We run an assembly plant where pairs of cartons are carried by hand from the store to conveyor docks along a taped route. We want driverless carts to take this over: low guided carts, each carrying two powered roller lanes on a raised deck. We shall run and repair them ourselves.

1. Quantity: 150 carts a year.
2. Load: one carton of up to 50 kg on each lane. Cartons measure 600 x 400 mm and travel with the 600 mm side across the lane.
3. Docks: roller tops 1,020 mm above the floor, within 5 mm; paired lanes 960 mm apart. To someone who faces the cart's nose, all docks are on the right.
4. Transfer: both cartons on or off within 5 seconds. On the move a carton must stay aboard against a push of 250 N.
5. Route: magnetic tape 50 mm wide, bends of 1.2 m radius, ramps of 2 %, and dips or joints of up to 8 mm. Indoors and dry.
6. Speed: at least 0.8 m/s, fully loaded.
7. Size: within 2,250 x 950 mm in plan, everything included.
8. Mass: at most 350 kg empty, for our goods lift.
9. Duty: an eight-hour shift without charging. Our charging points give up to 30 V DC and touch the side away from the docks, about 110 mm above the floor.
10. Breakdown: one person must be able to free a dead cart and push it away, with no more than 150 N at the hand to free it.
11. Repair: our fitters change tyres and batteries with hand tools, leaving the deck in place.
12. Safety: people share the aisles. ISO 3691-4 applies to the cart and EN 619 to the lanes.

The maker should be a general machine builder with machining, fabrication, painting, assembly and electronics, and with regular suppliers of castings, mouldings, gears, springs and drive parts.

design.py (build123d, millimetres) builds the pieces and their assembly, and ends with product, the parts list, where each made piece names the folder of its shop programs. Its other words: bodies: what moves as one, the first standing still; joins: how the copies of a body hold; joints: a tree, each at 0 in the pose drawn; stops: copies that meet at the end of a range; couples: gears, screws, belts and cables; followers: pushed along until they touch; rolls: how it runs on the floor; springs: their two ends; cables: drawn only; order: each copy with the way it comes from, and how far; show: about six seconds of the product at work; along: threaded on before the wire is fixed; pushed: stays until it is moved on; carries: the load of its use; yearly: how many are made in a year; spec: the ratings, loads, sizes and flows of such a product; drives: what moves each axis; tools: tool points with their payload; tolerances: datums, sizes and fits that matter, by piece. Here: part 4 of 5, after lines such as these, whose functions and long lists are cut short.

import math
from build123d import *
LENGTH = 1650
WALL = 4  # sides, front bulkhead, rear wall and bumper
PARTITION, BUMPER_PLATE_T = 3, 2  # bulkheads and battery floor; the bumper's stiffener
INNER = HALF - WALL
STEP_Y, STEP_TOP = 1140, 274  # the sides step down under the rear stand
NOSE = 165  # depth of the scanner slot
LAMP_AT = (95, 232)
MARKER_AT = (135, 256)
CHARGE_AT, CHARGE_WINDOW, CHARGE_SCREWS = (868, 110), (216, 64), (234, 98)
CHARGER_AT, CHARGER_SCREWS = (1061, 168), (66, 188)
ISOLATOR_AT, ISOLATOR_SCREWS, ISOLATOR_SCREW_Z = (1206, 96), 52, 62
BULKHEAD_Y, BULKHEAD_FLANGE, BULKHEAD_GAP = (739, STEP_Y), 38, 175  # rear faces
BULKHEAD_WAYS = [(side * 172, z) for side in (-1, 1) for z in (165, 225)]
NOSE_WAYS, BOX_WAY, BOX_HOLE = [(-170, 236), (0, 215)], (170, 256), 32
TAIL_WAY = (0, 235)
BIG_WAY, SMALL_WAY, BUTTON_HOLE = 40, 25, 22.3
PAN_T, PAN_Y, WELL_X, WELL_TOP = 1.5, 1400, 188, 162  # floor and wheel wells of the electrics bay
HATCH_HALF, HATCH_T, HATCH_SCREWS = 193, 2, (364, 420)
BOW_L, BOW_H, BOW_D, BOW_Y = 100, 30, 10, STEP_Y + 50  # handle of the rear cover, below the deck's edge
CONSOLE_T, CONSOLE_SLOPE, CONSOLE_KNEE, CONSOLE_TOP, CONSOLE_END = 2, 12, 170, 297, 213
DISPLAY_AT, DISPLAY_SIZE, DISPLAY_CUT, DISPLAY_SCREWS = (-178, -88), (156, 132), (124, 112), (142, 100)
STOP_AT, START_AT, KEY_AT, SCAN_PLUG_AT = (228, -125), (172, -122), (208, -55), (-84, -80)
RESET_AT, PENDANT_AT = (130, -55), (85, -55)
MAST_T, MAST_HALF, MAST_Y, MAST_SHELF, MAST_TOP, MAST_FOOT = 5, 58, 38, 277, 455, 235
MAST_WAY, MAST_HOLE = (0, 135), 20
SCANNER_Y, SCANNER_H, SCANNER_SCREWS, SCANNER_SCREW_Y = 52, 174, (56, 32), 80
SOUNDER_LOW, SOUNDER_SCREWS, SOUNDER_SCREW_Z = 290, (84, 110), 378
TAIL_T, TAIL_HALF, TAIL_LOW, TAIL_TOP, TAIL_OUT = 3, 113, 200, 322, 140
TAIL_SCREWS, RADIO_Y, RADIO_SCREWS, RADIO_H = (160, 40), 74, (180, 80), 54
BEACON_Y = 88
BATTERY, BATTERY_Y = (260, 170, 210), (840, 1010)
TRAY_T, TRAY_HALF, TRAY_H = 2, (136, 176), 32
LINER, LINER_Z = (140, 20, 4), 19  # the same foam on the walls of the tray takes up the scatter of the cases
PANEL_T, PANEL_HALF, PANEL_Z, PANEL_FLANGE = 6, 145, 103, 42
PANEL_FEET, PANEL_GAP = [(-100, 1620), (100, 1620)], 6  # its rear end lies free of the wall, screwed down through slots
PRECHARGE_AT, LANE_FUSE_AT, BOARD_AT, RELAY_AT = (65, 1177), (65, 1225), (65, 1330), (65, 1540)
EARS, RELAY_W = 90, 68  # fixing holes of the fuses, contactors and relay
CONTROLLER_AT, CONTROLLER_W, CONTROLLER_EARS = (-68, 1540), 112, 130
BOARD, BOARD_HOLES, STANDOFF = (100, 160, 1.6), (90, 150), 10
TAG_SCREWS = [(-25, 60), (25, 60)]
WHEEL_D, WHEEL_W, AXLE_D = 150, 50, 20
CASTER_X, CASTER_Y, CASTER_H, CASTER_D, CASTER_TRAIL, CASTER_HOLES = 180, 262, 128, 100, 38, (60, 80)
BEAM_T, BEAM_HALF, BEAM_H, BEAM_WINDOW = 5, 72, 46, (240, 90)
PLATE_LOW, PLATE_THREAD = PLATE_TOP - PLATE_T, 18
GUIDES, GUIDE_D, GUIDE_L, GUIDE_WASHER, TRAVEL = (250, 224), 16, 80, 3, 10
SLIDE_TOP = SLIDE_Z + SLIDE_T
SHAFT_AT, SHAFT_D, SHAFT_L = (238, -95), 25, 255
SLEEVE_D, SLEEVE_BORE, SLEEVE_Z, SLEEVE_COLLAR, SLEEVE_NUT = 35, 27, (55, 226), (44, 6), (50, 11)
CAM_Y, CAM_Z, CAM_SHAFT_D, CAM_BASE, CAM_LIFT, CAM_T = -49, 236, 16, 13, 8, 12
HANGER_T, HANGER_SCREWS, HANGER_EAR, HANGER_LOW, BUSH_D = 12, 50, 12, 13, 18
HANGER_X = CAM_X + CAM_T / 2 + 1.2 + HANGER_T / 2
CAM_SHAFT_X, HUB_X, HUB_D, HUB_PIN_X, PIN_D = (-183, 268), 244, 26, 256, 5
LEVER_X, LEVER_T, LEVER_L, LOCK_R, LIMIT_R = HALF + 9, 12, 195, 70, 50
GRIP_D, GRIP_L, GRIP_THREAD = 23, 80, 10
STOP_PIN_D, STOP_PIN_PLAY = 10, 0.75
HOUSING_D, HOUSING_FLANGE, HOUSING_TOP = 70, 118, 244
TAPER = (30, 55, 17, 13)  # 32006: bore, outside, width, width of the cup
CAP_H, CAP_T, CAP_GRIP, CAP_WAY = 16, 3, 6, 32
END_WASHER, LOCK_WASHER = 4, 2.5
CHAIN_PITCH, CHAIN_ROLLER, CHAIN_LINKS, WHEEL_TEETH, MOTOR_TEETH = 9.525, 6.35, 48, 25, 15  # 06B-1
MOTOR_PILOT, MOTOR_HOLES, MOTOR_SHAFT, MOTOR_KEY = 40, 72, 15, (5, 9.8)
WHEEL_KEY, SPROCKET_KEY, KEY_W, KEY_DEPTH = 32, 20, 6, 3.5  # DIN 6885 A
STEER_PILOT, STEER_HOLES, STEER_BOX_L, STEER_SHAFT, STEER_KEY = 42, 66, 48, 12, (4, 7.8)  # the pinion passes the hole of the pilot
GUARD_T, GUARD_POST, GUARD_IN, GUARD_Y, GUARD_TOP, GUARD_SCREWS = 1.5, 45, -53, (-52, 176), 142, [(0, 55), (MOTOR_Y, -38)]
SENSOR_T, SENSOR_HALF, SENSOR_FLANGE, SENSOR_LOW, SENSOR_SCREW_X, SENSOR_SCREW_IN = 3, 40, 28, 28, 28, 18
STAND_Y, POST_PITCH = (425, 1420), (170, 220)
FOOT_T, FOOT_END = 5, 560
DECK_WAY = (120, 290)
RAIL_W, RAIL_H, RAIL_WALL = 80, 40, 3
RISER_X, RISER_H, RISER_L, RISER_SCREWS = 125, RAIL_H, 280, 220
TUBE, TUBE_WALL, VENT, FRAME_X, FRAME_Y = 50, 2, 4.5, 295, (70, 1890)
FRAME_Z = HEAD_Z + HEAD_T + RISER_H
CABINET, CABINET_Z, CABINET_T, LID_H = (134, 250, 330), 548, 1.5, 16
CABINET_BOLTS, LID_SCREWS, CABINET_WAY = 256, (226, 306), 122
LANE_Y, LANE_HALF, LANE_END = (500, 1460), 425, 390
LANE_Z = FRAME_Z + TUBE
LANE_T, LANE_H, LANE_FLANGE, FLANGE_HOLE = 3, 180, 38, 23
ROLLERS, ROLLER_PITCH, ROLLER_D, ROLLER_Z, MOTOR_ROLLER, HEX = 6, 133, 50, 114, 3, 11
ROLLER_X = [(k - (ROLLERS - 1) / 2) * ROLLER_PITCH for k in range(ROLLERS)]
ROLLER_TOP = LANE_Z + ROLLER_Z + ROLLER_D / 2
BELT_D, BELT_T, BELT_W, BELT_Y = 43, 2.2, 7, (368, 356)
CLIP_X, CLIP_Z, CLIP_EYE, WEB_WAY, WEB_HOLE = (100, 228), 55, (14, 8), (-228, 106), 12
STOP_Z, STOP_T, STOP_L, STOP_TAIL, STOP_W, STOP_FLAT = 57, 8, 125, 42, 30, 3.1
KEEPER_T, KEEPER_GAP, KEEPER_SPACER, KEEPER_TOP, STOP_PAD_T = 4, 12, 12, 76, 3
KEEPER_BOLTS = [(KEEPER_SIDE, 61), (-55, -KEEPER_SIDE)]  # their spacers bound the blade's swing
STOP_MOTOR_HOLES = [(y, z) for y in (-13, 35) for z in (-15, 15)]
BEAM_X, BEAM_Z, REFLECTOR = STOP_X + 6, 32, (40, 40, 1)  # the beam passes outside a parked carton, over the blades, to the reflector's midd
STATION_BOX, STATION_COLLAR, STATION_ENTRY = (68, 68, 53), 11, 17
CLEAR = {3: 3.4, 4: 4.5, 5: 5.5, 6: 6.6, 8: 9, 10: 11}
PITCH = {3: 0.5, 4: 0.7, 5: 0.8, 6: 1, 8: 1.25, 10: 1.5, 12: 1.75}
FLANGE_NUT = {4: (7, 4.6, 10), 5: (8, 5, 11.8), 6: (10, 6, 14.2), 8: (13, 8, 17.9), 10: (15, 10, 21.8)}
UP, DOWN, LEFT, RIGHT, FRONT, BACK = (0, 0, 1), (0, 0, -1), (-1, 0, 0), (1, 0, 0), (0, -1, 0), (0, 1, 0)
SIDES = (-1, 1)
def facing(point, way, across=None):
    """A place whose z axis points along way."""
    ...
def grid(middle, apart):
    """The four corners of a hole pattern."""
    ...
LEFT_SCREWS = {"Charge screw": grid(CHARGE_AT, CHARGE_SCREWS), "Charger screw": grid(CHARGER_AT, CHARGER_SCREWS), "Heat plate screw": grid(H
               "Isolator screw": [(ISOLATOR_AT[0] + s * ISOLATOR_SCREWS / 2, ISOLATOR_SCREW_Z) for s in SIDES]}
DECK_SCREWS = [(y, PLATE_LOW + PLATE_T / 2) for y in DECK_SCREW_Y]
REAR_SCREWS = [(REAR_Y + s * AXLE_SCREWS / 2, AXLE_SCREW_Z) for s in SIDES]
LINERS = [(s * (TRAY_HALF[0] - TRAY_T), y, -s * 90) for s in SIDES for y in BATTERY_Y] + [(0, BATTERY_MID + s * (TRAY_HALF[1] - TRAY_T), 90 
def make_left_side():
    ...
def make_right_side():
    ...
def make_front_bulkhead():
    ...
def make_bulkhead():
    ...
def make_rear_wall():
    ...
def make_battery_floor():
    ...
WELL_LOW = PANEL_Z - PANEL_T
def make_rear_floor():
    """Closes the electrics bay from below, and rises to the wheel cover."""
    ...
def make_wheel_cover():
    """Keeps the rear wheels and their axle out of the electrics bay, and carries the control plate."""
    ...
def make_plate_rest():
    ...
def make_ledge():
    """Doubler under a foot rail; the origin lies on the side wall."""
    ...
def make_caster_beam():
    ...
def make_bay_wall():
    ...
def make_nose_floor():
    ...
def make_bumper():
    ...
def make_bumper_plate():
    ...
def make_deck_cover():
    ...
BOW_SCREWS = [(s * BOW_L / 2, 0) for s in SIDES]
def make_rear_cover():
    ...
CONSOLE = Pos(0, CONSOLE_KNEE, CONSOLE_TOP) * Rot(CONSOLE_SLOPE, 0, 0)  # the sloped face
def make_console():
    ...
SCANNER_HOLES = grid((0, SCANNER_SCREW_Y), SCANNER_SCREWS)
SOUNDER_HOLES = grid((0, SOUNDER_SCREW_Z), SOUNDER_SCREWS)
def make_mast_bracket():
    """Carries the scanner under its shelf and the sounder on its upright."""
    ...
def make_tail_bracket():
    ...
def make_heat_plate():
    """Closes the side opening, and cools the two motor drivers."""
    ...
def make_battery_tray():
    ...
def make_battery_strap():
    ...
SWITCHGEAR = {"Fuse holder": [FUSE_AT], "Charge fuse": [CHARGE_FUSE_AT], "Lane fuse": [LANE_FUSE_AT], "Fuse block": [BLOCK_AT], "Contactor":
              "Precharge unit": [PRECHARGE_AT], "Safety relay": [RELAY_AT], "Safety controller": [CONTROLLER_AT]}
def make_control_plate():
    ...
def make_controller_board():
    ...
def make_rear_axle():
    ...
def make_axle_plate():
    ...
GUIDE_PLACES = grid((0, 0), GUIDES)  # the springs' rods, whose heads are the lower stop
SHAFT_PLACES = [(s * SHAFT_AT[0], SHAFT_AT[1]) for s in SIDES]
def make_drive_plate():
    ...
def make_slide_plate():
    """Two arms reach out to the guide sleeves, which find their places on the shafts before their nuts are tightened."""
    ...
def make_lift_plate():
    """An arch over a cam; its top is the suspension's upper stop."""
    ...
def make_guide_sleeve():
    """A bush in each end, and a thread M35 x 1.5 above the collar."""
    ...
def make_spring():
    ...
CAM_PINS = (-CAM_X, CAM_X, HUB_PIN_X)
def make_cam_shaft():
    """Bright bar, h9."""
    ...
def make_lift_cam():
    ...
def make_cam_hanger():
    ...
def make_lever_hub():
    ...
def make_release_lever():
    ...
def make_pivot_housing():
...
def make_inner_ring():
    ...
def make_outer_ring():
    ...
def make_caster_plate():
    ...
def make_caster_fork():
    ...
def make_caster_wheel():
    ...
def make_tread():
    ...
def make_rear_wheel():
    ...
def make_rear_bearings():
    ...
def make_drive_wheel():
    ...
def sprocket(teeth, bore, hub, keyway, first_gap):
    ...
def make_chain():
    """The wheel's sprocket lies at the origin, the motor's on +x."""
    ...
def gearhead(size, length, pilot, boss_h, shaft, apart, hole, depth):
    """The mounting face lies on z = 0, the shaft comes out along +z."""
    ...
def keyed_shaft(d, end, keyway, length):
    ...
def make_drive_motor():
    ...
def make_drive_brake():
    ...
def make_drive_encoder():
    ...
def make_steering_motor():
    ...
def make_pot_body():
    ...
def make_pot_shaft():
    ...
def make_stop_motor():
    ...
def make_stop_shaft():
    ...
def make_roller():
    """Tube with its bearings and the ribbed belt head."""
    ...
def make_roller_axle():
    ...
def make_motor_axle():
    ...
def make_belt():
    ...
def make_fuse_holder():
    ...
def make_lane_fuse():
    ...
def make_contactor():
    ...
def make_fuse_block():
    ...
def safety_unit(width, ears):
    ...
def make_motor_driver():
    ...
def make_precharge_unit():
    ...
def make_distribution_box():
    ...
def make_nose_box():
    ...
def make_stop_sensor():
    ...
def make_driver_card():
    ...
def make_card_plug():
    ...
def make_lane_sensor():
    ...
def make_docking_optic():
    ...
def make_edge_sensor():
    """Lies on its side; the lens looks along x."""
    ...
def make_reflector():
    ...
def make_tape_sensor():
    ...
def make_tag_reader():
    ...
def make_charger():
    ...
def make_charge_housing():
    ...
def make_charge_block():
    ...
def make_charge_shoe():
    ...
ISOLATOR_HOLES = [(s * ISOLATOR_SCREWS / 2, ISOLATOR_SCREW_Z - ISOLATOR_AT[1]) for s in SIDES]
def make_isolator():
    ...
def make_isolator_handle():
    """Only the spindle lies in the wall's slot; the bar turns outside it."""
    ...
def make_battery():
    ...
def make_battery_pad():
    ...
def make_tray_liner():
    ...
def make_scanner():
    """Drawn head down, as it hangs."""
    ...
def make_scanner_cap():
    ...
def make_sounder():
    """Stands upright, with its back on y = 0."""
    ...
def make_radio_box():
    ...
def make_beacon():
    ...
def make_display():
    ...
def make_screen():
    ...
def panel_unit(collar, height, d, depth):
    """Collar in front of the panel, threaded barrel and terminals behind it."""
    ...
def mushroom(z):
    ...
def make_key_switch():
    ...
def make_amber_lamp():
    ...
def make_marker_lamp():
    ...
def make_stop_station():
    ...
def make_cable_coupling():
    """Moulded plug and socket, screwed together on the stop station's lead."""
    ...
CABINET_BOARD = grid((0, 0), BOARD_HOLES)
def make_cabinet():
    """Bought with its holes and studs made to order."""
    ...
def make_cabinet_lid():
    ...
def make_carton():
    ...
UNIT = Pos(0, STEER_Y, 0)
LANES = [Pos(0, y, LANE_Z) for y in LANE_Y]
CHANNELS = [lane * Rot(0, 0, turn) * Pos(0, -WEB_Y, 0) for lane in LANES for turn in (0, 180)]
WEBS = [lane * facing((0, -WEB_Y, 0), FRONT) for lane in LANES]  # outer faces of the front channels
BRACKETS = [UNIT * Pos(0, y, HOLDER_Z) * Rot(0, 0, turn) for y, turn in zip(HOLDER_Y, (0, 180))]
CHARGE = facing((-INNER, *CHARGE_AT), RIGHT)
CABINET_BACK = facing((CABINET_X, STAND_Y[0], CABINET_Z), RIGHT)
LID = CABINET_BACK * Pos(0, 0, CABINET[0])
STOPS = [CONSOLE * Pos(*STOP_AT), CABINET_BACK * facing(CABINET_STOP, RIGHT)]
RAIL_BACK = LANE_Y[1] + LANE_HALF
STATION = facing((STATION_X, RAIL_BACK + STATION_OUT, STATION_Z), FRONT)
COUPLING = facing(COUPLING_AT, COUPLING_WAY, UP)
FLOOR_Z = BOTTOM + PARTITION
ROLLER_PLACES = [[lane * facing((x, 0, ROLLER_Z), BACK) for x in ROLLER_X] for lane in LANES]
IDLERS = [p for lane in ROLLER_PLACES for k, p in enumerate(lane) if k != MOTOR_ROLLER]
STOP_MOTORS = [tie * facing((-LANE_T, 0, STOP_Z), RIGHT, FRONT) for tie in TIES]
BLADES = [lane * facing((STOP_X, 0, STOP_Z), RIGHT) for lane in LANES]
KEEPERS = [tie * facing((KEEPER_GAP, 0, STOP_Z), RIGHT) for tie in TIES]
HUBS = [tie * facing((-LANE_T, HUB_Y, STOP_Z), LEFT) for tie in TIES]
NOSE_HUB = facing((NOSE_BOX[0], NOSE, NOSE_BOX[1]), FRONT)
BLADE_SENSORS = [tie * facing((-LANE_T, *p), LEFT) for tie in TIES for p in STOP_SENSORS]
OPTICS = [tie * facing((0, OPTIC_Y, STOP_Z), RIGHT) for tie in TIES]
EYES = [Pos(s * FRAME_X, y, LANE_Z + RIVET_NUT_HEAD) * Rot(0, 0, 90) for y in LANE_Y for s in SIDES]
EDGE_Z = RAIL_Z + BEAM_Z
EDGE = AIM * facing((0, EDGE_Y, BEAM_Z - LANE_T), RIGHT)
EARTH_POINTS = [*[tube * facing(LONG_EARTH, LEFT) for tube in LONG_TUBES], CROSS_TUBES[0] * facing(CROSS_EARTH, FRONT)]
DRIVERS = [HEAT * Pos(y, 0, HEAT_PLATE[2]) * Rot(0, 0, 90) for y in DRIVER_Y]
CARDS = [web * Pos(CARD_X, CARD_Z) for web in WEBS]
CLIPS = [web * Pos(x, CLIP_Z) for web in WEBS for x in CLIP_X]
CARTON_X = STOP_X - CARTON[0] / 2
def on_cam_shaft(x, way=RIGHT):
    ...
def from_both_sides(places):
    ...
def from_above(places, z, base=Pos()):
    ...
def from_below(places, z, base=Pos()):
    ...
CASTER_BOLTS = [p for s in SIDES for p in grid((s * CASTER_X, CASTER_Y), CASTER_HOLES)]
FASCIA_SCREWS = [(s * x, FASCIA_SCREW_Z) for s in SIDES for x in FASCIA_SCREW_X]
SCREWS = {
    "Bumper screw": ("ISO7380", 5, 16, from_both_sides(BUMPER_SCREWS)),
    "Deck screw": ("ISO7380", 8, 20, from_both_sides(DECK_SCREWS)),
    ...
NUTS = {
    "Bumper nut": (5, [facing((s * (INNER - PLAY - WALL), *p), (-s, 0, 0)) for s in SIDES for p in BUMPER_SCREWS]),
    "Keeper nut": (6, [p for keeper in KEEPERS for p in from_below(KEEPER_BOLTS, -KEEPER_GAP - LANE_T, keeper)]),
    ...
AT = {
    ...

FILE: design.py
    "Guide bush": [UNIT * facing((*p, z), way) for p in SHAFT_PLACES for z, way in zip(SLEEVE_Z, (DOWN, UP))],
    "Sleeve nut": from_above(SHAFT_PLACES, SLIDE_TOP, UNIT),
    "Shim": [facing((s * INNER, *p), (-s, 0, 0), slot) for places, slot in ((DECK_SCREWS, DOWN), (REAR_SCREWS, UP)) for s in SIDES for p in places],
    "Guide screw": from_below(GUIDE_PLACES, PLATE_LOW - GUIDE_WASHER, UNIT),
    "Guide washer": from_below(GUIDE_PLACES, PLATE_LOW, UNIT),
    "Hanger bush": [on_cam_shaft(s * (HANGER_X - HANGER_T / 2), (-s, 0, 0)) for s in SIDES],
    "Spring pin": [UNIT * Pos(x, CAM_Y, CAM_Z - 12) for x in CAM_PINS],
    **{name: [on_cam_shaft(LEVER_X + LEVER_T) * Pos(LOCK_R, 0)] for name in ("Plunger body", "Plunger pin")},
    "Lever handle": [on_cam_shaft(LEVER_X + LEVER_T) * Pos(LEVER_L, 0)],
    "Limit pin": [on_cam_shaft(LEVER_X + LEVER_T) * facing((LIMIT_R, 0, 0), DOWN)],
    "Cover handle": [Pos(0, BOW_Y, STEP_TOP + HATCH_T)],
    "Tape sensor": [b * facing((0, SENSOR_T, SENSOR_SCREW_Z), BACK) for b in BRACKETS],
    "Tag reader": [facing((0, NOSE + WALL, TAG_SCREWS[0][1]), BACK)],
    "Battery": [Pos(0, y, FLOOR_Z + TRAY_T) * Rot(0, 0, turn) for y, turn in zip(BATTERY_Y, (0, 180))],
    "Battery pad": [Pos(0, y, FLOOR_Z + TRAY_T + BATTERY[2]) for y in BATTERY_Y],
    "Tray liner": [Pos(x, y, FLOOR_Z + LINER_Z) * Rot(0, 0, turn) * Rot(90, 0, 0) for x, y, turn in LINERS],
    "Charger": [facing((-INNER, *CHARGER_AT), RIGHT)],
    "Charge housing": [CHARGE], "Charge block": [CHARGE], "Charge shoe": [CHARGE * Pos(-62, z) for z in (-10, 12)],
    **{name: [facing((-INNER, *ISOLATOR_AT), RIGHT)] for name in ("Isolator", "Isolator handle")},
    **{name: from_above(places, PANEL_Z) for name, places in SWITCHGEAR.items()},
    "Drive amplifier": DRIVERS[:1], "Steering amplifier": DRIVERS[1:],
    "Standoff": from_above(grid(BOARD_AT, BOARD_HOLES), PANEL_Z),
    **{name: [Pos(0, SCANNER_Y, MAST_SHELF - MAST_T)] for name in ("Scanner", "Scanner cap")},
    "Sounder": [Pos(0, MAST_Y, SOUNDER_LOW)],
    "Radio box": [Pos(0, LENGTH + RADIO_Y, TAIL_TOP)],
    "Beacon": [Pos(0, LENGTH + BEACON_Y, TAIL_TOP + RADIO_H)],
    **{name: [CONSOLE * Pos(*DISPLAY_AT)] for name in ("Display", "Screen")},
    "Stop button": STOPS, "Stop head": STOPS,
    "Start button": [CONSOLE * Pos(*START_AT)], "Reset button": [CONSOLE * Pos(*RESET_AT)],
    "Key switch": [CONSOLE * Pos(*KEY_AT)],
    "Amber lamp": [facing((LAMP_AT[0], 0, LAMP_AT[1]), FRONT)],
    "Panel nut": from_below([STOP_AT, START_AT, KEY_AT, RESET_AT], -CONSOLE_T, CONSOLE) + from_below([(0, 0)], -CABINET_T, STOPS[1]) + [facing((LAMP_AT[0], WALL, LAMP_AT[1]), BACK)],
    "Socket": from_above([PENDANT_AT, SCAN_PLUG_AT], 0, CONSOLE),
    "Socket nut": from_below([PENDANT_AT, SCAN_PLUG_AT], -CONSOLE_T, CONSOLE),
    "Marker lamp": from_both_sides([MARKER_AT]),
    "Marker nut": [facing((s * INNER, *MARKER_AT), (-s, 0, 0)) for s in SIDES],
    "Clinch nut": [facing((x, WALL + CONSOLE_T, z), BACK) for x, z in FASCIA_SCREWS],
    "Cover nut": from_below(PANEL_FEET, WELL_LOW - PAN_T),
    "Torque nut": [web * facing((x, ROLLER_Z, -LANE_T), DOWN) for web in WEBS for x in TORQUE_HOLES],
    "Rivet nut": [Pos(s * FRAME_X, y + FRAME_MID, LANE_Z) for s in SIDES for x, y, z in EYE_HOLES],
    "Earthing nut": EARTH_POINTS,
    "Caster nut": from_above(CASTER_BOLTS, CASTER_H + BEAM_T),
    "Bulkhead grommet": [facing((x, y, z), BACK) for y in BULKHEAD_Y for x, z in BULKHEAD_WAYS],
    "Wall grommet": [facing((x, NOSE, z), FRONT) for x, z in NOSE_WAYS] + [facing((TAIL_WAY[0], LENGTH, TAIL_WAY[1]), BACK)],
    "Box grommet": [facing((BOX_WAY[0], NOSE, BOX_WAY[1]), FRONT)],
    "Deck grommet": [Pos(*DECK_WAY, POST_FOOT[0])],
    "Pivot grommet": [UNIT * Pos(0, 0, HOUSING_TOP + CAP_H)],
    "Mast grommet": [Pos(*MAST_WAY, MAST_SHELF)],
    "Cabinet grommet": [CABINET_BACK * Pos(0, s * CABINET_WAY, CABINET_T) for s in SIDES],
    "Lane grommet": [channel * facing((x, 0, z), FRONT) for channel, (x, z) in zip(CHANNELS, (WEB_WAY, BELT_WAY) * 2)],
    "Rail plug": [facing((s * RAIL_X, RAIL_MID + e * RAIL_L / 2, STEP_TOP + RAIL_H / 2), (0, e, 0)) for s in SIDES for e in SIDES],
    "Tube plug": [facing((s * FRAME_X, y, FRAME_Z + TUBE / 2), way) for s in SIDES for y, way in zip(FRAME_Y, (FRONT, BACK))],
    "Riser plug": [facing((s * RISER_X, y + e * RISER_L / 2, FRAME_Z - RISER_H / 2), (0, e, 0)) for y in STAND_Y for s in SIDES for e in SIDES],
    "Cabinet": [CABINET_BACK], "Cabinet lid": [LID],

    "Roller": IDLERS, "Roller axle": IDLERS,
    **{name: [lane[MOTOR_ROLLER] for lane in ROLLER_PLACES] for name in ("Motor roller", "Motor axle")},
    "Belt": [lane * facing((x + ROLLER_PITCH / 2, BELT_Y[k % 2], ROLLER_Z), BACK) for lane in LANES for k, x in enumerate(ROLLER_X[:-1])],
    "Driver card": CARDS, "Card plug": CARDS, "Cable clip": CLIPS,
    "Stop motor": STOP_MOTORS, "Stop shaft": STOP_MOTORS,
    "Keeper spacer": [p for keeper in KEEPERS for p in from_above(KEEPER_BOLTS, STOP_PAD_T - KEEPER_GAP, keeper)],
    "Stop set screw": [blade * facing((3 + 10, 0, STOP_T / 2), RIGHT) for blade in BLADES],
    "Distribution box": HUBS, "Docking optic": OPTICS, "Lane sensor": EYES, "Edge sensor": [EDGE], "Stop sensor": BLADE_SENSORS, "Nose box": [NOSE_HUB],
    "Reflector": [facing((BEAM_X, RAIL_BACK - LANE_T, EDGE_Z), FRONT)],
    "Cable coupling": [COUPLING],
    "Stop station": [STATION], "Station head": [STATION],
    "Carton": [Pos(CARTON_X, y, ROLLER_TOP) for y in LANE_Y],
    **{name: entry[-1] for name, entry in {**SCREWS, **NUTS}.items()},
}


def placed(name, piece):
    return [place * piece for place in AT[name]]


def screws(name):
    return placed(name, screw(*SCREWS[name][:3]))


def nuts(name):
    d = NUTS[name][0]
    return placed(name, nut(d, *FLANGE_NUT[d]))


if __name__ == "__main__":
    assembly = Compound(children=[
        *placed("Left side", make_left_side()),  # Left side
        *placed("Right side", make_right_side()),  # Right side
        *placed("Bumper", make_bumper()),  # Bumper
        *placed("Console", make_console()),  # Console
        *placed("Mast bracket", make_mast_bracket()),  # Mast bracket
        *placed("Front bulkhead", make_front_bulkhead()),  # Front bulkhead
        *placed("Bulkhead", make_bulkhead()),  # Bulkhead
        *placed("Rear wall", make_rear_wall()),  # Rear wall
        *placed("Battery floor", make_battery_floor()),  # Battery floor
        *placed("Rear floor", make_rear_floor()),  # Rear floor
        *placed("Wheel cover", make_wheel_cover()),  # Wheel cover
        *placed("Plate rest", make_plate_rest()),  # Plate rest
        *placed("Ledge", make_ledge()),  # Ledge
        *placed("Caster beam", make_caster_beam()),  # Caster beam
        *placed("Bay wall", make_bay_wall()),  # Bay wall
        *placed("Nose floor", make_nose_floor()),  # Nose floor
        *placed("Bumper plate", make_bumper_plate()),  # Bumper plate
        *placed("Deck cover", make_deck_cover()),  # Deck cover
        *placed("Rear cover", make_rear_cover()),  # Rear cover
        *placed("Tail bracket", make_tail_bracket()),  # Tail bracket
        *placed("Heat plate", make_heat_plate()),  # Heat plate
        *placed("Battery tray", make_battery_tray()),  # Battery tray
        *placed("Battery strap", make_battery_strap()),  # Battery strap
        *placed("Control plate", make_control_plate()),  # Control plate
        *placed("Controller board", make_controller_board()),  # Controller board
        *placed("Rear axle", make_rear_axle()),  # Rear axle
        *placed("Axle plate", make_axle_plate()),  # Axle plate
        *placed("Drive plate", make_drive_plate()),  # Drive plate
        *placed("Slide plate", make_slide_plate()),  # Slide plate
        *placed("Lift plate", make_lift_plate()),  # Lift plate
        *placed("Guide sleeve", make_guide_sleeve()),  # Guide sleeve
        *placed("Spring", make_spring()),  # Spring
        *placed("Cam shaft", make_cam_shaft()),  # Cam shaft
        *placed("Lift cam", make_lift_cam()),  # Lift cam
        *placed("Cam hanger", make_cam_hanger()),  # Cam hanger
        *placed("Lever hub", make_lever_hub()),  # Lever hub
        *placed("Release lever", make_release_lever()),  # Release lever
        *placed("Pivot housing", make_pivot_housing()),  # Pivot housing
        *placed("Pivot", make_pivot()),  # Pivot
        *placed("Chain guard", make_chain_guard()),  # Chain guard
        *placed("Dust cap", make_dust_cap()),  # Dust cap
        *placed("Steering gear", make_steering_gear()),  # Steering gear
        *placed("Steering pinion", make_steering_pinion()),  # Steering pinion
        *placed("Sensor pinion", make_sensor_pinion()),  # Sensor pinion
        *placed("Holder plate", make_holder_plate()),  # Holder plate
        *placed("Tyre shield", make_tyre_shield()),  # Tyre shield
        *placed("Short cheek", make_short_cheek()),  # Short cheek
        *placed("Motor cheek", make_motor_cheek()),  # Motor cheek
        *placed("Bearing retainer", make_bearing_retainer()),  # Bearing retainer
        *placed("Drive axle", make_drive_axle()),  # Drive axle
        *placed("Axle spacer", make_axle_spacer()),  # Axle spacer
        *placed("Sensor bracket", make_sensor_bracket()),  # Sensor bracket
        *placed("Front foot", make_front_foot()),  # Front foot
        *placed("Rear foot", make_rear_foot()),  # Rear foot
        *placed("Foot rail", make_foot_rail()),  # Foot rail
        *placed("Front post", make_front_post()),  # Front post
        *placed("Cabinet post", make_cabinet_post()),  # Cabinet post
        *placed("Post sleeve", make_post_sleeve()),  # Post sleeve
        *placed("Rear post", make_rear_post()),  # Rear post
        *placed("Head plate", make_head_plate()),  # Head plate
        *placed("Riser", make_riser()),  # Riser
        *placed("Long tube", make_long_tube()),  # Long tube
        *placed("Front cross tube", make_front_cross_tube()),  # Front cross tube
        *placed("Cross tube", make_cross_tube()),  # Cross tube
        *placed("Frame sleeve", make_frame_sleeve()),  # Frame sleeve
        *placed("Rail sleeve", make_frame_sleeve()),  # Rail sleeve
        *placed("Lane sleeve", make_lane_sleeve()),  # Lane sleeve
        *placed("Lane channel", make_lane_channel()),  # Lane channel
        *placed("Belt channel", make_belt_channel()),  # Belt channel
        *placed("Belt guard", make_belt_guard()),  # Belt guard
        *placed("Nip guard", make_nip_guard()),  # Nip guard
        *placed("Nip filler", make_nip_filler()),  # Nip filler
        *placed("End guard", make_end_guard()),  # End guard
        *placed("Guide rail", make_guide_rail()),  # Guide rail
        *placed("Rear guide rail", make_rear_guide_rail()),  # Rear guide rail
        *placed("Aiming bracket", make_aiming_bracket()),  # Aiming bracket
        *placed("Lane tie", make_lane_tie()),  # Lane tie
        *placed("Load stop", make_load_stop()),  # Load stop
        *placed("Stop keeper", make_stop_keeper()),  # Stop keeper
        *placed("Stop pad", make_stop_pad()),  # Stop pad
        *placed("Keeper spacer", washer(6.4, KEEPER_SPACER, KEEPER_GAP - STOP_PAD_T)),  # Keeper spacer
        *placed("Torque plate", make_torque_plate()),  # Torque plate
        *placed("Station plate", make_station_plate()),  # Station plate
        *placed("Caster plate", make_caster_plate()),  # Caster plate
        *placed("Caster fork", make_caster_fork()),  # Caster fork
        *placed("Caster wheel", make_caster_wheel()),  # Caster wheel
        *placed("Rear wheel", make_rear_wheel()),  # Rear wheel
        *placed("Rear tread", make_tread()),  # Rear tread
        *placed("Rear bearings", make_rear_bearings()),  # Rear bearings
        *placed("Drive wheel", make_drive_wheel()),  # Drive wheel
        *placed("Drive tread", make_tread()),  # Drive tread
        *placed("Axle inner ring", make_inner_ring()),  # Axle inner ring
        *placed("Axle outer ring", make_outer_ring()),  # Axle outer ring
        *placed("Wheel key", key(WHEEL_KEY)),  # Wheel key
        *placed("Sprocket key", key(SPROCKET_KEY)),  # Sprocket key
        *placed("Wheel sprocket", sprocket(WHEEL_TEETH, AXLE_D, 45, (KEY_W, 12.8), 180)),  # Wheel sprocket
        *placed("Chain", make_chain()),  # Chain
        *placed("Sprocket washer", washer(8.4, 28, END_WASHER)),  # Sprocket washer
        *placed("Lock washer", washer(8.7, 13.5, LOCK_WASHER)),  # Lock washer
        *placed("Motor sprocket", sprocket(MOTOR_TEETH, MOTOR_SHAFT, 34, MOTOR_KEY, 0)),  # Motor sprocket
        *placed("Sprocket set screw", set_screw(6, 8)),  # Sprocket set screw
        *placed("Drive gearhead", gearhead(90, 60, MOTOR_PILOT, 5, MOTOR_SHAFT, MOTOR_HOLES, 8, 16)),  # Drive gearhead
        *placed("Drive shaft", keyed_shaft(MOTOR_SHAFT, 44, MOTOR_KEY, 22)),  # Drive shaft
        *placed("Drive motor", make_drive_motor()),  # Drive motor
        *placed("Drive brake", make_drive_brake()),  # Drive brake
        *placed("Drive encoder", make_drive_encoder()),  # Drive encoder
        *placed("Steering gearhead", gearhead(80, STEER_BOX_L, STEER_PILOT - 0.05, 4, STEER_SHAFT, STEER_HOLES, CLEAR[6], STEER_BOX_L)),  # Steering gearhead
        *placed("Steering motor", make_steering_motor()),  # Steering motor
        *placed("Steering shaft", keyed_shaft(STEER_SHAFT, 38, STEER_KEY, 22)),  # Steering shaft
        *placed("Potentiometer", make_pot_body()),  # Potentiometer
        *placed("Potentiometer shaft", make_pot_shaft()),  # Potentiometer shaft
        *placed("Potentiometer nut", nut(10, 14, 3)),  # Potentiometer nut
        *placed("Pinion set screw", set_screw(4, 10)),  # Pinion set screw
        *placed("Taper cup", make_taper_cup()),  # Taper cup
        *placed("Taper cone", make_taper_cone()),  # Taper cone
        *placed("Pivot seal", make_pivot_seal()),  # Pivot seal
        *placed("Pivot nut", slotted_nut(TAPER[0], 44, 9)),  # Pivot nut
        *placed("Dowel", pin(6, 20)),  # Dowel
        *placed("Steering stop", spring_pin(STOP_PIN_D, 32)),  # Steering stop
        *placed("Cable saddle", make_cable_saddle()),  # Cable saddle
        *placed("Guard post", standoff(5, 8, GUARD_POST, 8, 10)),  # Guard post
        *placed("Guide shaft", pin(SHAFT_D, SHAFT_L)),  # Guide shaft
        *placed("Guide bush", make_guide_bush()),  # Guide bush
        *placed("Sleeve nut", slotted_nut(SLEEVE_D, *SLEEVE_NUT)),  # Sleeve nut
        *placed("Shim", make_shim()),  # Shim
        *placed("Guide screw", make_guide_screw()),  # Guide screw
        *placed("Guide washer", washer(13, 24, GUIDE_WASHER)),  # Guide washer
        *placed("Hanger bush", make_hanger_bush()),  # Hanger bush
        *placed("Spring pin", spring_pin(PIN_D, 24)),  # Spring pin
        *placed("Plunger body", make_plunger_body()),  # Plunger body
        *placed("Plunger pin", make_plunger_pin()),  # Plunger pin
        *placed("Lever handle", make_lever_handle()),  # Lever handle
        *placed("Limit pin", spring_pin(STOP_PIN_D, 26)),  # Limit pin
        *placed("Cover handle", make_cover_handle()),  # Cover handle
        *placed("Tape sensor", make_tape_sensor()),  # Tape sensor
        *placed("Tag reader", make_tag_reader()),  # Tag reader
        *placed("Battery", make_battery()),  # Battery
        *placed("Battery pad", make_battery_pad()),  # Battery pad
        *placed("Tray liner", make_tray_liner()),  # Tray liner
        *placed("Charger", make_charger()),  # Charger
        *placed("Charge housing", make_charge_housing()),  # Charge housing
        *placed("Charge block", make_charge_block()),  # Charge block
        *placed("Charge shoe", make_charge_shoe()),  # Charge shoe
        *placed("Isolator", make_isolator()),  # Isolator
        *placed("Isolator handle", make_isolator_handle()),  # Isolator handle
        *placed("Fuse holder", make_fuse_holder()),  # Fuse holder
        *placed("Charge fuse", make_fuse_holder()),  # Charge fuse
        *placed("Lane fuse", make_lane_fuse()),  # Lane fuse
        *placed("Contactor", make_contactor()),  # Contactor
        *placed("Precharge unit", make_precharge_unit()),  # Precharge unit
        *placed("Fuse block", make_fuse_block()),  # Fuse block
        *placed("Safety relay", safety_unit(RELAY_W, EARS)),  # Safety relay
        *placed("Safety controller", safety_unit(CONTROLLER_W, CONTROLLER_EARS)),  # Safety controller
        *placed("Drive amplifier", make_motor_driver()),  # Drive amplifier
        *placed("Steering amplifier", make_motor_driver()),  # Steering amplifier
        *placed("Standoff", standoff(3, 5.5, STANDOFF, 5, 7)),  # Standoff
        *placed("Scanner", make_scanner()),  # Scanner
        *placed("Scanner cap", make_scanner_cap()),  # Scanner cap
        *placed("Sounder", make_sounder()),  # Sounder
        *placed("Radio box", make_radio_box()),  # Radio box
        *placed("Beacon", make_beacon()),  # Beacon
        *placed("Display", make_display()),  # Display
        *placed("Screen", make_screen()),  # Screen
        *placed("Stop button", panel_unit(29.5, 11, 22, 40)),  # Stop button
        *placed("Stop head", mushroom(11)),  # Stop head
        *placed("Start button", panel_unit(29.5, 11, 22, 40)),  # Start button
        *placed("Reset button", panel_unit(29.5, 11, 22, 40)),  # Reset button
        *placed("Key switch", make_key_switch()),  # Key switch
        *placed("Amber lamp", make_amber_lamp()),  # Amber lamp
        *placed("Panel nut", nut(22, 27, 6)),  # Panel nut
        *placed("Socket", panel_unit(20, 14, 16, 20)),  # Socket
        *placed("Socket nut", nut(16, 20, 4)),  # Socket nut
        *placed("Marker lamp", make_marker_lamp()),  # Marker lamp
        *placed("Marker nut", nut(12, 15, 4)),  # Marker nut
        *placed("Clinch nut", clinch_nut(6)),  # Clinch nut
        *placed("Cover nut", clinch_nut(6)),  # Cover nut
        *placed("Torque nut", clinch_nut(4)),  # Torque nut
        *placed("Rivet nut", make_rivet_nut()),  # Rivet nut
        *placed("Earthing nut", make_earthing_nut()),  # Earthing nut
        *placed("Caster nut", nut(8, 13, 10, 22.5)),  # Caster nut
        *placed("Bulkhead grommet", grommet(BIG_WAY, PARTITION)),  # Bulkhead grommet
        *placed("Box grommet", grommet(BOX_HOLE, WALL)),  # Box grommet
        *placed("Wall grommet", grommet(SMALL_WAY, WALL)),  # Wall grommet
        *placed("Deck grommet", grommet(BIG_WAY, FOOT_T)),  # Deck grommet
        *placed("Pivot grommet", grommet(CAP_WAY, CAP_T)),  # Pivot grommet
        *placed("Mast grommet", grommet(MAST_HOLE, MAST_T)),  # Mast grommet
        *placed("Cabinet grommet", grommet(BIG_WAY, CABINET_T)),  # Cabinet grommet
        *placed("Lane grommet", grommet(WEB_HOLE, LANE_T)),  # Lane grommet
        *placed("Rail plug", tube_plug(RAIL_W, RAIL_H, RAIL_WALL)),  # Rail plug
        *placed("Tube plug", tube_plug(TUBE, TUBE, TUBE_WALL)),  # Tube plug
        *placed("Riser plug", tube_plug(TUBE, RISER_H, RAIL_WALL)),  # Riser plug
        *placed("Cabinet", make_cabinet()),  # Cabinet
        *placed("Cabinet lid", make_cabinet_lid()),  # Cabinet lid
        *placed("Roller", make_roller()),  # Roller
        *placed("Roller axle", make_roller_axle()),  # Roller axle
        *placed("Motor roller", make_roller()),  # Motor roller
        *placed("Motor axle", make_motor_axle()),  # Motor axle
        *placed("Belt", make_belt()),  # Belt
        *placed("Driver card", make_driver_card()),  # Driver card
        *placed("Card plug", make_card_plug()),  # Card plug
        *placed("Cable clip", make_cable_clip()),  # Cable clip
        *placed("Stop motor", make_stop_motor()),  # Stop motor
        *placed("Stop shaft", make_stop_shaft()),  # Stop shaft
        *placed("Stop set screw", set_screw(4, 10)),  # Stop set screw
        *placed("Distribution box", make_distribution_box()),  # Distribution box
        *placed("Nose box", make_nose_box()),  # Nose box
        *placed("Stop sensor", make_stop_sensor()),  # Stop sensor
        *placed("Docking optic", make_docking_optic()),  # Docking optic
        *placed("Lane sensor", make_lane_sensor()),  # Lane sensor
        *placed("Edge sensor", make_edge_sensor()),  # Edge sensor
        *placed("Reflector", make_reflector()),  # Reflector
        *placed("Cable coupling", make_cable_coupling()),  # Cable coupling
        *placed("Stop station", make_stop_station()),  # Stop station
        *placed("Station head", mushroom(STATION_BOX[2] + STATION_COLLAR)),  # Station head
        *placed("Carton", make_carton()),  # Carton
        *screws("Bumper screw"),  # Bumper screw
        *screws("Deck screw"),  # Deck screw
        *screws("Axle screw"),  # Axle screw
        *screws("Charge screw"),  # Charge screw
        *screws("Charger screw"),  # Charger screw
        *screws("Heat plate screw"),  # Heat plate screw
        *screws("Isolator screw"),  # Isolator screw
        *screws("Fascia screw"),  # Fascia screw
        *screws("Console screw"),  # Console screw
        *screws("Display screw"),  # Display screw
        *screws("Cover screw"),  # Cover screw
        *screws("Mast screw"),  # Mast screw
        *screws("Scanner screw"),  # Scanner screw
        *screws("Sounder screw"),  # Sounder screw
        *screws("Tag screw"),  # Tag screw
        *screws("Tail screw"),  # Tail screw
        *screws("Radio screw"),  # Radio screw
        *screws("Strap screw"),  # Strap screw
        *screws("Plate screw"),  # Plate screw
        *screws("Plate foot screw"),  # Plate foot screw
        *screws("Handle screw"),  # Handle screw
        *screws("Switchgear screw"),  # Switchgear screw
        *screws("Driver screw"),  # Driver screw
        *screws("Board screw"),  # Board screw
        *screws("Caster screw"),  # Caster screw
        *screws("Hanger screw"),  # Hanger screw
        *screws("Gear screw"),  # Gear screw
        *screws("Pivot screw"),  # Pivot screw
        *screws("Cheek screw"),  # Cheek screw
        *screws("Steering screw"),  # Steering screw
        *screws("Gearhead screw"),  # Gearhead screw
        *screws("Sprocket screw"),  # Sprocket screw
        *screws("Retainer screw"),  # Retainer screw
        *screws("Saddle screw"),  # Saddle screw
        *screws("Keeper screw"),  # Keeper screw
        *screws("Belt guard screw"),  # Belt guard screw
        *screws("Nip guard screw"),  # Nip guard screw
        *screws("Chain guard screw"),  # Chain guard screw
        *screws("Bracket screw"),  # Bracket screw
        *screws("Sensor screw"),  # Sensor screw
        *screws("Front foot screw"),  # Front foot screw
        *screws("Rear foot screw"),  # Rear foot screw
        *screws("Frame screw"),  # Frame screw
        *screws("Cabinet screw"),  # Cabinet screw
        *screws("Lid screw"),  # Lid screw
        *screws("Lane screw"),  # Lane screw
        *screws("Guard screw"),  # Guard screw
        *screws("Rail screw"),  # Rail screw
        *screws("Tie screw"),  # Tie screw
        *screws("Filler screw"),  # Filler screw
        *screws("Earthing screw"),  # Earthing screw
        *screws("Torque screw"),  # Torque screw
        *screws("Card screw"),  # Card screw
        *screws("Clip screw"),  # Clip screw
        *screws("Stop motor screw"),  # Stop motor screw
        *screws("Box screw"),  # Box screw
        *screws("Stop sensor screw"),  # Stop sensor screw
        *screws("Optic screw"),  # Optic screw
        *screws("Eye screw"),  # Eye screw
        *screws("Edge screw"),  # Edge screw
        *screws("Aiming screw"),  # Aiming screw
        *screws("Station screw"),  # Station screw
        *nuts("Bumper nut"),  # Bumper nut
        *nuts("Keeper nut"),  # Keeper nut
        *nuts("Station nut"),  # Station nut
        *nuts("Frame nut"),  # Frame nut
        *nuts("Cabinet nut"),  # Cabinet nut
        *nuts("Lane nut"),  # Lane nut
        *nuts("Guard nut"),  # Guard nut
        *nuts("Rail nut"),  # Rail nut
        *nuts("Tie nut"),  # Tie nut
        *nuts("Filler nut"),  # Filler nut
    ])


# ================================================================ product
def copies(*names):
    """All copies of the pieces named; a name with a number stands for that copy."""
    return [copy for name in names for copy in ([f"{name}-{k + 1}" for k in range(len(AT[name]))] if name in AT else [name])]


def some(name, first, count):
    return [f"{name}-{first + k}" for k in range(count)]


def place_of(copy):
    name, number = copy.rsplit("-", 1)
    return AT[name][int(number) - 1]


def point(place, local=(0, 0, 0)):
    return [round(v, 3) for v in (place * Pos(*local)).position]


def axis_of(place):
    return [round(v, 4) + 0.0 for v in place.z_axis.direction]


def made(material, finish, *names):
    return {name: {"folder": name.lower().replace(" ", "_"), "material": material, "finish": finish} for name in names}


def bought(what, material, finish, grams, threads=(), **more):
    return {"bought": what, "material": material, "finish": finish, "grams": grams, **({"threads": list(threads)} if threads else {}), **more}


def thread(male, d, pitch, start, end):
    return {"male": male, "d": d, "pitch": pitch, "from": list(start), "to": list(end)}


def tapped(d, places, z0, z1):
    return [thread(False, d, PITCH[d], (*p, z0), (*p, z1)) for p in places]


def barrel(d, length=14):
    return [thread(True, d, 1.5, (0, 0, 0), (0, 0, -length))]


def nut_thread(d, pitch, height):
    return [thread(False, d, pitch, (0, 0, 0), (0, 0, height))]


STEEL, ORANGE, NAVY, BLUE, DARK, ZINC = "mild steel S235", "#e07a14 paint", "#1f2a66 paint", "#2c62a8 paint", "#34363a paint", "zinc steel"
CASTER = "heavy-duty plate caster 100 x 40, polyurethane on iron, height 128, trail 38, holes 80 x 60, 250 kg"
REAR_WHEEL = "load wheel 150 x 50, polyurethane on iron, two sealed ball bearings, axle 20, 600 kg"
DRIVE_WHEEL = "polyurethane drive wheel 150 x 50, bore 20, keyway 6, cast iron"
DRIVE_MOTOR = "brushless gear motor 24 V 250 W, 3000 rpm, helical gearbox 15:1, with 1 N m spring brake and SIL 2 sine-cosine encoder"
STEER_MOTOR = "brushless gear motor 24 V 120 W, 3000 rpm, gearbox 60:1, Hall sensors"
IDLER = "conveyor roller 50 x 756, sprung 11 mm hexagon axle, ribbed head for two PJ belts"
DRIVEN_ROLLER = "motor roller 50 x 756, 24 V 50 W, planetary gearbox 30:1, Hall sensors, ribbed head for two PJ belts"
STOP_MOTOR = "self-locking worm gear motor 24 V 8 W, 10 rpm, 3.5 N m, D-shaft 8 mm"
TAPER_BEARING = "taper roller bearing 32006, 30 x 55 x 17"
POTENTIOMETER = "three-turn potentiometer, two tracks of 10k, bush M10 x 1, shaft 6"
PLUNGER = "index plunger M12x1.5, pin 6, travel 6, no rest position"
CONTACTS = "charging contact pad 30 V 50 A, two poles"
ISOLATOR = "battery isolator switch 48 V 100 A, quarter turn with its own stops and detents; the handle pulls out when off"
SCANNER = "safety laser scanner 24 V 6 W, 270 degrees, 3 m, PL d, eight field sets chosen by three pairs of opposed PNP inputs"
DISPLAY = "colour touch panel 5.7 inch, 24 V 5 W"
STOP_BUTTON = "two-channel emergency stop button for a 22 mm hole, one-piece body, 24 V 4 A"
STOP_STATION = "two-channel emergency stop button in a box 68 x 68, gland below, 24 V 4 A"
CARD = "motor roller driver card 24 V 4 A, NPN inputs"

PIECES = {
    **made(STEEL, ORANGE, "Left side", "Right side", "Front bulkhead", "Bulkhead", "Rear wall", "Battery floor", "Ledge", "Caster beam", "Bay wall", "Nose floor",
           "Rear floor", "Wheel cover", "Plate rest", "Battery tray", "Bumper", "Bumper plate", "Console", "Tail bracket"),
    **made(STEEL, DARK, "Deck cover", "Rear cover", "Foot rail"),
    **made(STEEL, "black paint", "Mast bracket", "Chain guard"),
    **made(STEEL, NAVY, "Front foot", "Rear foot", "Front post", "Cabinet post", "Post sleeve", "Rear post", "Head plate", "Riser", "Long tube", "Front cross tube", "Cross tube", "Frame sleeve", "Lane sleeve"),
    "Rail sleeve": made(STEEL, DARK, "Frame sleeve")["Frame sleeve"],
    **made(STEEL, BLUE, "Lane channel", "Belt channel", "Lane tie", "Station plate"),
    **made(STEEL, "#3f7cc0 paint", "Guide rail", "Rear guide rail"),
    **made(STEEL, "#d9c21e paint", "End guard"),
    **made(STEEL, ZINC, "Battery strap", "Stop keeper", "Axle plate", "Slide plate", "Lift plate", "Cam hanger", "Lever hub", "Release lever",
           "Holder plate", "Torque plate", "Guide sleeve", "Tyre shield", "Bearing retainer", "Load stop", "Stop pad", "Aiming bracket"),
    **made("steel C45", "blackened steel", "Rear axle", "Cam shaft", "Lift cam", "Pivot housing", "Pivot", "Steering gear", "Steering pinion", "Drive axle", "Axle spacer"),
    **made("aluminium 6061-T6", "aluminium", "Drive plate", "Short cheek", "Motor cheek", "Dust cap"),
    **made("aluminium 6061-T6", "dark grey anodised aluminium", "Heat plate"),
    **made("aluminium 5052-H32", "aluminium", "Sensor bracket", "Control plate", "Belt guard", "Nip guard"),
    **made("aluminium 5052-H32", BLUE, "Nip filler"),
    **made("spring steel", "spring steel", "Spring"),
    **made("acetal (POM)", "black plastic", "Sensor pinion"),
    **made("FR4", "green", "Controller board"),
    **{name: {"bought": f"{kind} M{d}x{length}", "finish": "blackened steel" if name in (*LEFT_SCREWS, "Bumper screw", "Deck screw", "Axle screw", "Fascia screw") else ZINC}
       for name, (kind, d, length, places) in SCREWS.items()},
    **{name: bought(f"serrated flange nut M{d}, class 8, zinc plated", "steel", ZINC, {4: 1.5, 5: 2, 6: 3.5, 8: 8, 10: 12}[d], nut_thread(d, PITCH[d], FLANGE_NUT[d][1]))
       for name, (d, places) in NUTS.items()},
    "Clinch nut": {"bought": "CLINCH M6"},
    "Cover nut": {"bought": "CLINCH M6"},
    "Torque nut": {"bought": "CLINCH M4"},
    "Rivet nut": bought("blind rivet nut M4, reduced head, sheet 0.5-3, steel", "steel", ZINC, 1.1, tapped(4, [(0, 0)], -3.5, -8), set=True),
    "Earthing nut": bought("blind rivet nut M6, flat head, sheet 0.5-3, steel", "steel", ZINC, 4.5, tapped(6, [(0, 0)], -4, -11), set=True),
    "Caster nut": bought("flange weld nut M8, DIN 977", "mild steel", ORANGE, 11, nut_thread(8, PITCH[8], 10)),
    "Dowel": {"bought": "ISO2338 6x20"},
    "Limit pin": bought("spring pin ISO 8752 10 x 26", "spring steel", "blackened steel", 10),
    "Guide washer": bought("hardened washer M12, EN 14399-5, 13 x 24 x 3", "steel C45", "blackened steel", 7),
    "Sprocket set screw": {"bought": "ISO4026 M6x8"},
    "Pinion set screw": {"bought": "ISO4026 M4x10"},
    "Stop set screw": {"bought": "ISO4026 M4x10"},
    "Axle inner ring": {"bought": "BEARING 6004"},
    "Axle outer ring": {"bought": "BEARING 6004"},
    "Sprocket washer": bought("hardened shaft end washer 8.4 x 28 x 4", "steel C45", "blackened steel", 17),
    "Lock washer": bought("wedge lock washer pair M8, 8.7 x 13.5 x 2.5", "hardened steel", ZINC, 1.5),
    "Wheel key": bought("parallel key DIN6885 A 6 x 6 x 32, steel C45", "steel C45", "bright steel", 9),
    "Sprocket key": bought("parallel key DIN6885 A 6 x 6 x 20, steel C45", "steel C45", "bright steel", 5),
    "Spring pin": bought("spring pin ISO 8752 5 x 24", "spring steel", "blackened steel", 2.5),
    "Guide screw": bought("shoulder screw 16 x 80, M12, ISO 7379, 12.9", "alloy steel 12.9", "blackened steel", 175, [thread(True, 12, 1.75, (0, 0, -3), (0, 0, -18))]),
    "Hanger bush": bought("flanged plastic bush 16 x 18 x 12", "acetal", "black plastic", 1.5),
    "Plunger body": bought(PLUNGER, "steel", ZINC, 16, barrel(12, 20)),
    "Plunger pin": bought(PLUNGER, "steel", "black", 16),
    "Steering stop": bought("spring pin ISO 8752 10 x 32", "spring steel", "blackened steel", 12),
    "Cable saddle": bought("nylon cable clamp with a rubber insert, opening 19 x 10, two holes for M4", "pa6", "black plastic", 6),
    "Guard post": bought("hexagon standoff M5 x 45, male-female", "steel", ZINC, 18, [thread(True, 5, PITCH[5], (0, 0, 0), (0, 0, -8)), *tapped(5, [(0, 0)], GUARD_POST, GUARD_POST - 10)]),
    "Guide shaft": bought("linear shaft 25 h6 x 255, hardened, ground and hard-chromed, chamfered ends", "hardened shaft steel", "chrome", 980),
    "Guide bush": bought("flanged plain bush 25 x 28 x 21.5, flange 35, plastic", "filled pa6 with solid lubricant", "dark grey plastic", 4.65),
    "Sleeve nut": bought("self-locking bearing nut M35 x 1.5", "steel", ZINC, 80, nut_thread(SLEEVE_D, 1.5, SLEEVE_NUT[1])),
    "Shim": bought("slotted shim 20 x 20 x 2 for M8, from a set of 0.5 to 4", "stainless steel", "steel", 4),
    "Lever handle": bought("fixed cylindrical handle 23 x 80, steel core with stud M10 x 12", "pa6 on steel", "black plastic", 85, barrel(GRIP_THREAD, LEVER_T)),
    "Cover handle": bought("bow handle 10 mm, 100 centres, M5", "aluminium", "black anodised aluminium", 30, tapped(5, BOW_SCREWS, 0, 12)),
    "Pivot nut": bought("self-locking bearing nut M30 x 1.5", "steel", ZINC, 50, nut_thread(TAPER[0], 1.5, 9)),
    "Pivot seal": bought("rotary shaft seal 40 x 55 x 7, type A, nbr", "rubber", "black rubber", 17),
    "Taper cup": bought(TAPER_BEARING, "bearing steel 100Cr6", "ground steel", 56),
    "Taper cone": bought(TAPER_BEARING, "bearing steel 100Cr6", "ground steel", 114),
    "Caster plate": bought(CASTER, "steel", ZINC, 295),
    "Caster fork": bought(CASTER, "steel", ZINC, 375),
    "Caster wheel": bought(CASTER, "polyurethane on iron", "grey", 880),
    "Rear wheel": bought(REAR_WHEEL, "cast iron", "grey paint", 1779),
    "Rear tread": bought(REAR_WHEEL, "polyurethane", "black", 264),
    "Rear bearings": bought(REAR_WHEEL, "bearing steel", "steel", 246),
    "Drive wheel": bought(DRIVE_WHEEL, "cast iron", "grey paint", 1950),
    "Drive tread": bought(DRIVE_WHEEL, "polyurethane", "black", 264),
    "Wheel sprocket": bought("sprocket 06B-1, 25 teeth, bore 20, keyway 6", "steel C45", "steel", 340),
    "Motor sprocket": bought("sprocket 06B-1, 15 teeth, bore 15, keyway 5", "steel C45", "steel", 165, [thread(False, 6, 1, (0, 17, 14), (0, MOTOR_SHAFT / 2, 14))]),
    "Chain": bought("roller chain 06B-1, simplex, 48 pitches", "steel", "grey steel", 190),
    "Drive gearhead": bought(DRIVE_MOTOR, "aluminium", "aluminium", 1400, tapped(8, grid((0, 0), (MOTOR_HOLES, MOTOR_HOLES)), 0, -16)),
    "Drive shaft": bought(DRIVE_MOTOR, "steel", "steel", 110),
    "Drive motor": bought(DRIVE_MOTOR, "steel", "black paint", 2200),
    "Drive brake": bought(DRIVE_MOTOR, "steel", ZINC, 330),
    "Drive encoder": bought(DRIVE_MOTOR, "pa6", "black plastic", 60),
    "Steering gearhead": bought(STEER_MOTOR, "aluminium", "aluminium", 850),
    "Steering motor": bought(STEER_MOTOR, "steel", "black paint", 1200),
    "Steering shaft": bought(STEER_MOTOR, "steel", "steel", 60),
    "Potentiometer": bought(POTENTIOMETER, "pa6", "blue plastic", 25, [thread(True, 10, 1, (0, 0, 0), (0, 0, 11.5))]),
    "Potentiometer shaft": bought(POTENTIOMETER, "stainless steel", "steel", 8),
    "Potentiometer nut": bought("panel nut M10 x 1", "brass", "nickel", 2, nut_thread(10, 1, 3)),
    "Tape sensor": bought("magnetic tape sensor 160 mm, 24 V 1 W, RS-485", "potted abs", "black plastic", 220, tapped(4, [(s * SENSOR_SCREW_X, 0) for s in SIDES], 0, 10)),
    "Tag reader": bought("RFID tag reader 24 V 2 W, RS-485", "pbt", "yellow plastic", 200, tapped(5, [(x, 0) for x, z in TAG_SCREWS], 0, 10)),
    "Battery": bought("gel battery 12 V 75 Ah, 260 x 170 x 210", "lead in abs", "#55585c plastic", 23000),
    "Battery pad": bought("self-adhesive EPDM foam strip 30 x 6, 240 long", "foam", "black rubber", 6),
    "Tray liner": bought("self-adhesive EPDM foam strip 20 x 6, 140 long", "foam", "black rubber", 2),
    "Charger": bought("on-board charger 24 V 25 A", "aluminium", "aluminium", 1800, tapped(5, grid((0, 0), CHARGER_SCREWS), 0, 10)),
    "Charge housing": bought(CONTACTS, "pa6", "black plastic", 700, tapped(5, grid((0, 0), CHARGE_SCREWS), 0, 10)),
    "Charge block": bought(CONTACTS, "pa6", "white plastic", 230),
    "Charge shoe": bought(CONTACTS, "copper", "silver", 20),
    "Isolator": bought(ISOLATOR, "pa6", "black plastic", 260, tapped(5, ISOLATOR_HOLES, 0, 10)),
    "Isolator handle": bought(ISOLATOR, "pa6", "#a01818 plastic", 14),
    "Fuse holder": bought("bolt-down fuse holder with 60 A fuse", "pa6", "black plastic", 90),
    "Charge fuse": bought("bolt-down fuse holder with 30 A fuse", "pa6", "black plastic", 90),
    "Lane fuse": bought("two-pole fused terminal block with 10 A fuse", "pa6", "black plastic", 70),
    "Contactor": bought("DC contactor 80 A with mirror contact, coil 24 V with suppressor", "pa6", "black plastic", 380),
    "Precharge unit": bought("precharge module 24 V: its control input switches 10 ohm 50 W in by a relay, and its coil output on 0.5 s later", "aluminium", "aluminium", 110),
    "Fuse block": bought("fuse block 100 A with feed stud, negative bus and fused ways of 30, 5 and 5 A", "pa6", "black plastic", 220),
    "Safety relay": bought("two-channel safety relay 24 V 3 W, PL e, monitored manual reset, feedback loop, three safe contacts", "pa6", "yellow plastic", 330),
    "Safety controller": bought("modular safety controller 24 V 6 W, PL e: scanner input, two-channel button input, sine-cosine speed monitor, two analogue inputs, six safe PNP outputs, six safe contacts", "pa6", "yellow plastic", 650),
    "Drive amplifier": bought("brushless servo drive 24 V, 15 A, 30 A peak, with brake output and two-channel safe torque off", "aluminium", "black paint", 300),
    "Steering amplifier": bought("brushless servo drive 24 V, 8 A, 15 A peak, with two-channel safe torque off", "aluminium", "black paint", 280),
    "Standoff": bought("hexagon standoff M3 x 10, male-female", "brass", "brass", 2, [thread(True, 3, 0.5, (0, 0, 0), (0, 0, -5)), *tapped(3, [(0, 0)], STANDOFF, STANDOFF - 7)]),
    "Scanner": bought(SCANNER, "aluminium", "black", 1100, tapped(5, [(x, y - SCANNER_Y) for x, y in SCANNER_HOLES], 0, -10)),
    "Scanner cap": bought(SCANNER, "pc", "yellow plastic", 100),

    "Sounder": bought("sounder with beacon 24 V 6 W", "pc", "#e8e8de plastic", 750, [thread(False, 5, 0.8, (x, 0, z - SOUNDER_LOW), (x, -10, z - SOUNDER_LOW)) for x, z in SOUNDER_HOLES]),
    "Radio box": bought("radio modem 24 V 3 W in its box", "abs", "black plastic", 650,
                        tapped(5, grid((0, 0), RADIO_SCREWS), 0, 10) + [thread(False, 20, 1.5, (0, BEACON_Y - RADIO_Y, RADIO_H), (0, BEACON_Y - RADIO_Y, RADIO_H - 14))]),
    "Beacon": bought("LED beacon 24 V 3 W, stud M20", "pc", "#b9a79c plastic", 180, barrel(20, 10)),
    "Display": bought(DISPLAY, "abs", "light grey plastic", 420, tapped(4, grid((0, 0), DISPLAY_SCREWS), 0, 5.5)),
    "Screen": bought(DISPLAY, "glass", "#566278 plastic", 30),
    "Stop button": bought(STOP_BUTTON, "pa6", "chrome", 42, barrel(22)),
    "Stop head": bought(STOP_BUTTON, "pa6", "red plastic", 14),
    "Start button": bought("flush push button for a 22 mm hole, one-piece body, 24 V 4 A", "pa6", "#4f6b55 plastic", 34, barrel(22)),
    "Reset button": bought("flush push button for a 22 mm hole, one-piece body, 24 V 4 A", "pa6", "blue plastic", 34, barrel(22)),
    "Key switch": bought("two-position key switch for a 22 mm hole, one-piece body, 24 V 4 A", "pa6", "black plastic", 56, barrel(22)),
    "Amber lamp": bought("LED lamp 24 V 2 W, amber, 56 mm lens, 22 mm barrel", "pc", "#ffd98a plastic", 50, barrel(22)),
    "Panel nut": bought("lock nut M22 x 1.5", "pa6", "grey plastic", 4, nut_thread(22, 1.5, 6)),
    "Socket": bought("panel socket M12, A-coded, 12 poles, M16 x 1.5", "brass", "yellow plastic", 20, barrel(16)),
    "Socket nut": bought("lock nut M16 x 1.5", "brass", "nickel", 4, nut_thread(16, 1.5, 4)),
    "Marker lamp": bought("LED side marker lamp 24 V 1 W, stud M12", "pc", "#dcdcc8 plastic", 35, barrel(12, 13)),
    "Marker nut": bought("lock nut M12 x 1.5", "brass", "nickel", 3, nut_thread(12, 1.5, 4)),
    **{name: bought(f"rubber grommet for a {hole} mm hole, {t} mm panel", "rubber", "black rubber", round(hole * hole / 350, 1), flexible=True)
       for name, hole, t in (("Bulkhead grommet", BIG_WAY, PARTITION), ("Box grommet", BOX_HOLE, WALL), ("Wall grommet", SMALL_WAY, WALL), ("Deck grommet", BIG_WAY, FOOT_T), ("Cabinet grommet", BIG_WAY, CABINET_T),
                             ("Pivot grommet", CAP_WAY, CAP_T), ("Mast grommet", MAST_HOLE, MAST_T), ("Lane grommet", WEB_HOLE, LANE_T))},
    "Rail plug": bought("tube plug 80 x 40, ribbed", "LDPE", "black plastic", 16),
    "Tube plug": bought("tube plug 50 x 50, ribbed", "LDPE", NAVY.replace("paint", "plastic"), 13),
    "Riser plug": bought("tube plug 50 x 40, ribbed", "LDPE", NAVY.replace("paint", "plastic"), 11),
    "Cabinet": bought("steel enclosure 330 x 250 x 134", "steel", "#8f9484 paint", 2900,
                      tapped(5, grid((0, 0), LID_SCREWS), CABINET[0], CABINET[0] - 12) + tapped(3, CABINET_BOARD, CABINET_T + STANDOFF, CABINET_T + STANDOFF - 8)),
    "Cabinet lid": bought("screw-on lid for the steel enclosure 330 x 250", "steel", "#8f9484 paint", 1200),
    "Roller": bought(IDLER, "steel", ZINC, 1450),
    "Roller axle": bought(IDLER, "steel", "steel", 680),
    "Motor roller": bought(DRIVEN_ROLLER, "steel", ZINC, 1450),
    "Motor axle": bought(DRIVEN_ROLLER, "steel", "steel", 1700),
    "Belt": bought("elastic ribbed belt PJ388, 3 ribs, for a pitch of 129 to 134", "rubber", "black rubber", 8),
    "Driver card": bought(CARD, "abs", "black plastic", 170),
    "Card plug": bought(CARD, "pa6", "white plastic", 12),
    "Cable clip": bought("nylon P-clip for a 13 mm bundle", "pa6", "white plastic", 2),
    "Stop motor": bought(STOP_MOTOR, "zinc alloy", "zinc alloy", 390, tapped(4, [(-y, z) for y, z in STOP_MOTOR_HOLES], 0, -6)),
    "Stop shaft": bought(STOP_MOTOR, "steel", "steel", 19),
    "Keeper spacer": bought("round steel spacer M6 x 9, plain, outside 12", "steel", ZINC, 6),
    "Distribution box": bought("distribution box, six keyed M12 sockets, 24 V, 4 A a socket, 12 A in all", "pbt", "yellow plastic", 160),
    "Nose box": bought("distribution box, six keyed M12 sockets and a trunk socket at 22 pitch, 24 V, 4 A a socket", "pbt", "yellow plastic", 190),
    "Stop sensor": bought("inductive proximity switch 24 V 0.2 W, PNP, 3 mm range, flush face 8 mm", "pbt", "black plastic", 15),
    "Reflector": bought("self-adhesive micro-prism reflector 40 x 40, for laser sensors", "acrylic", "white plastic", 2),
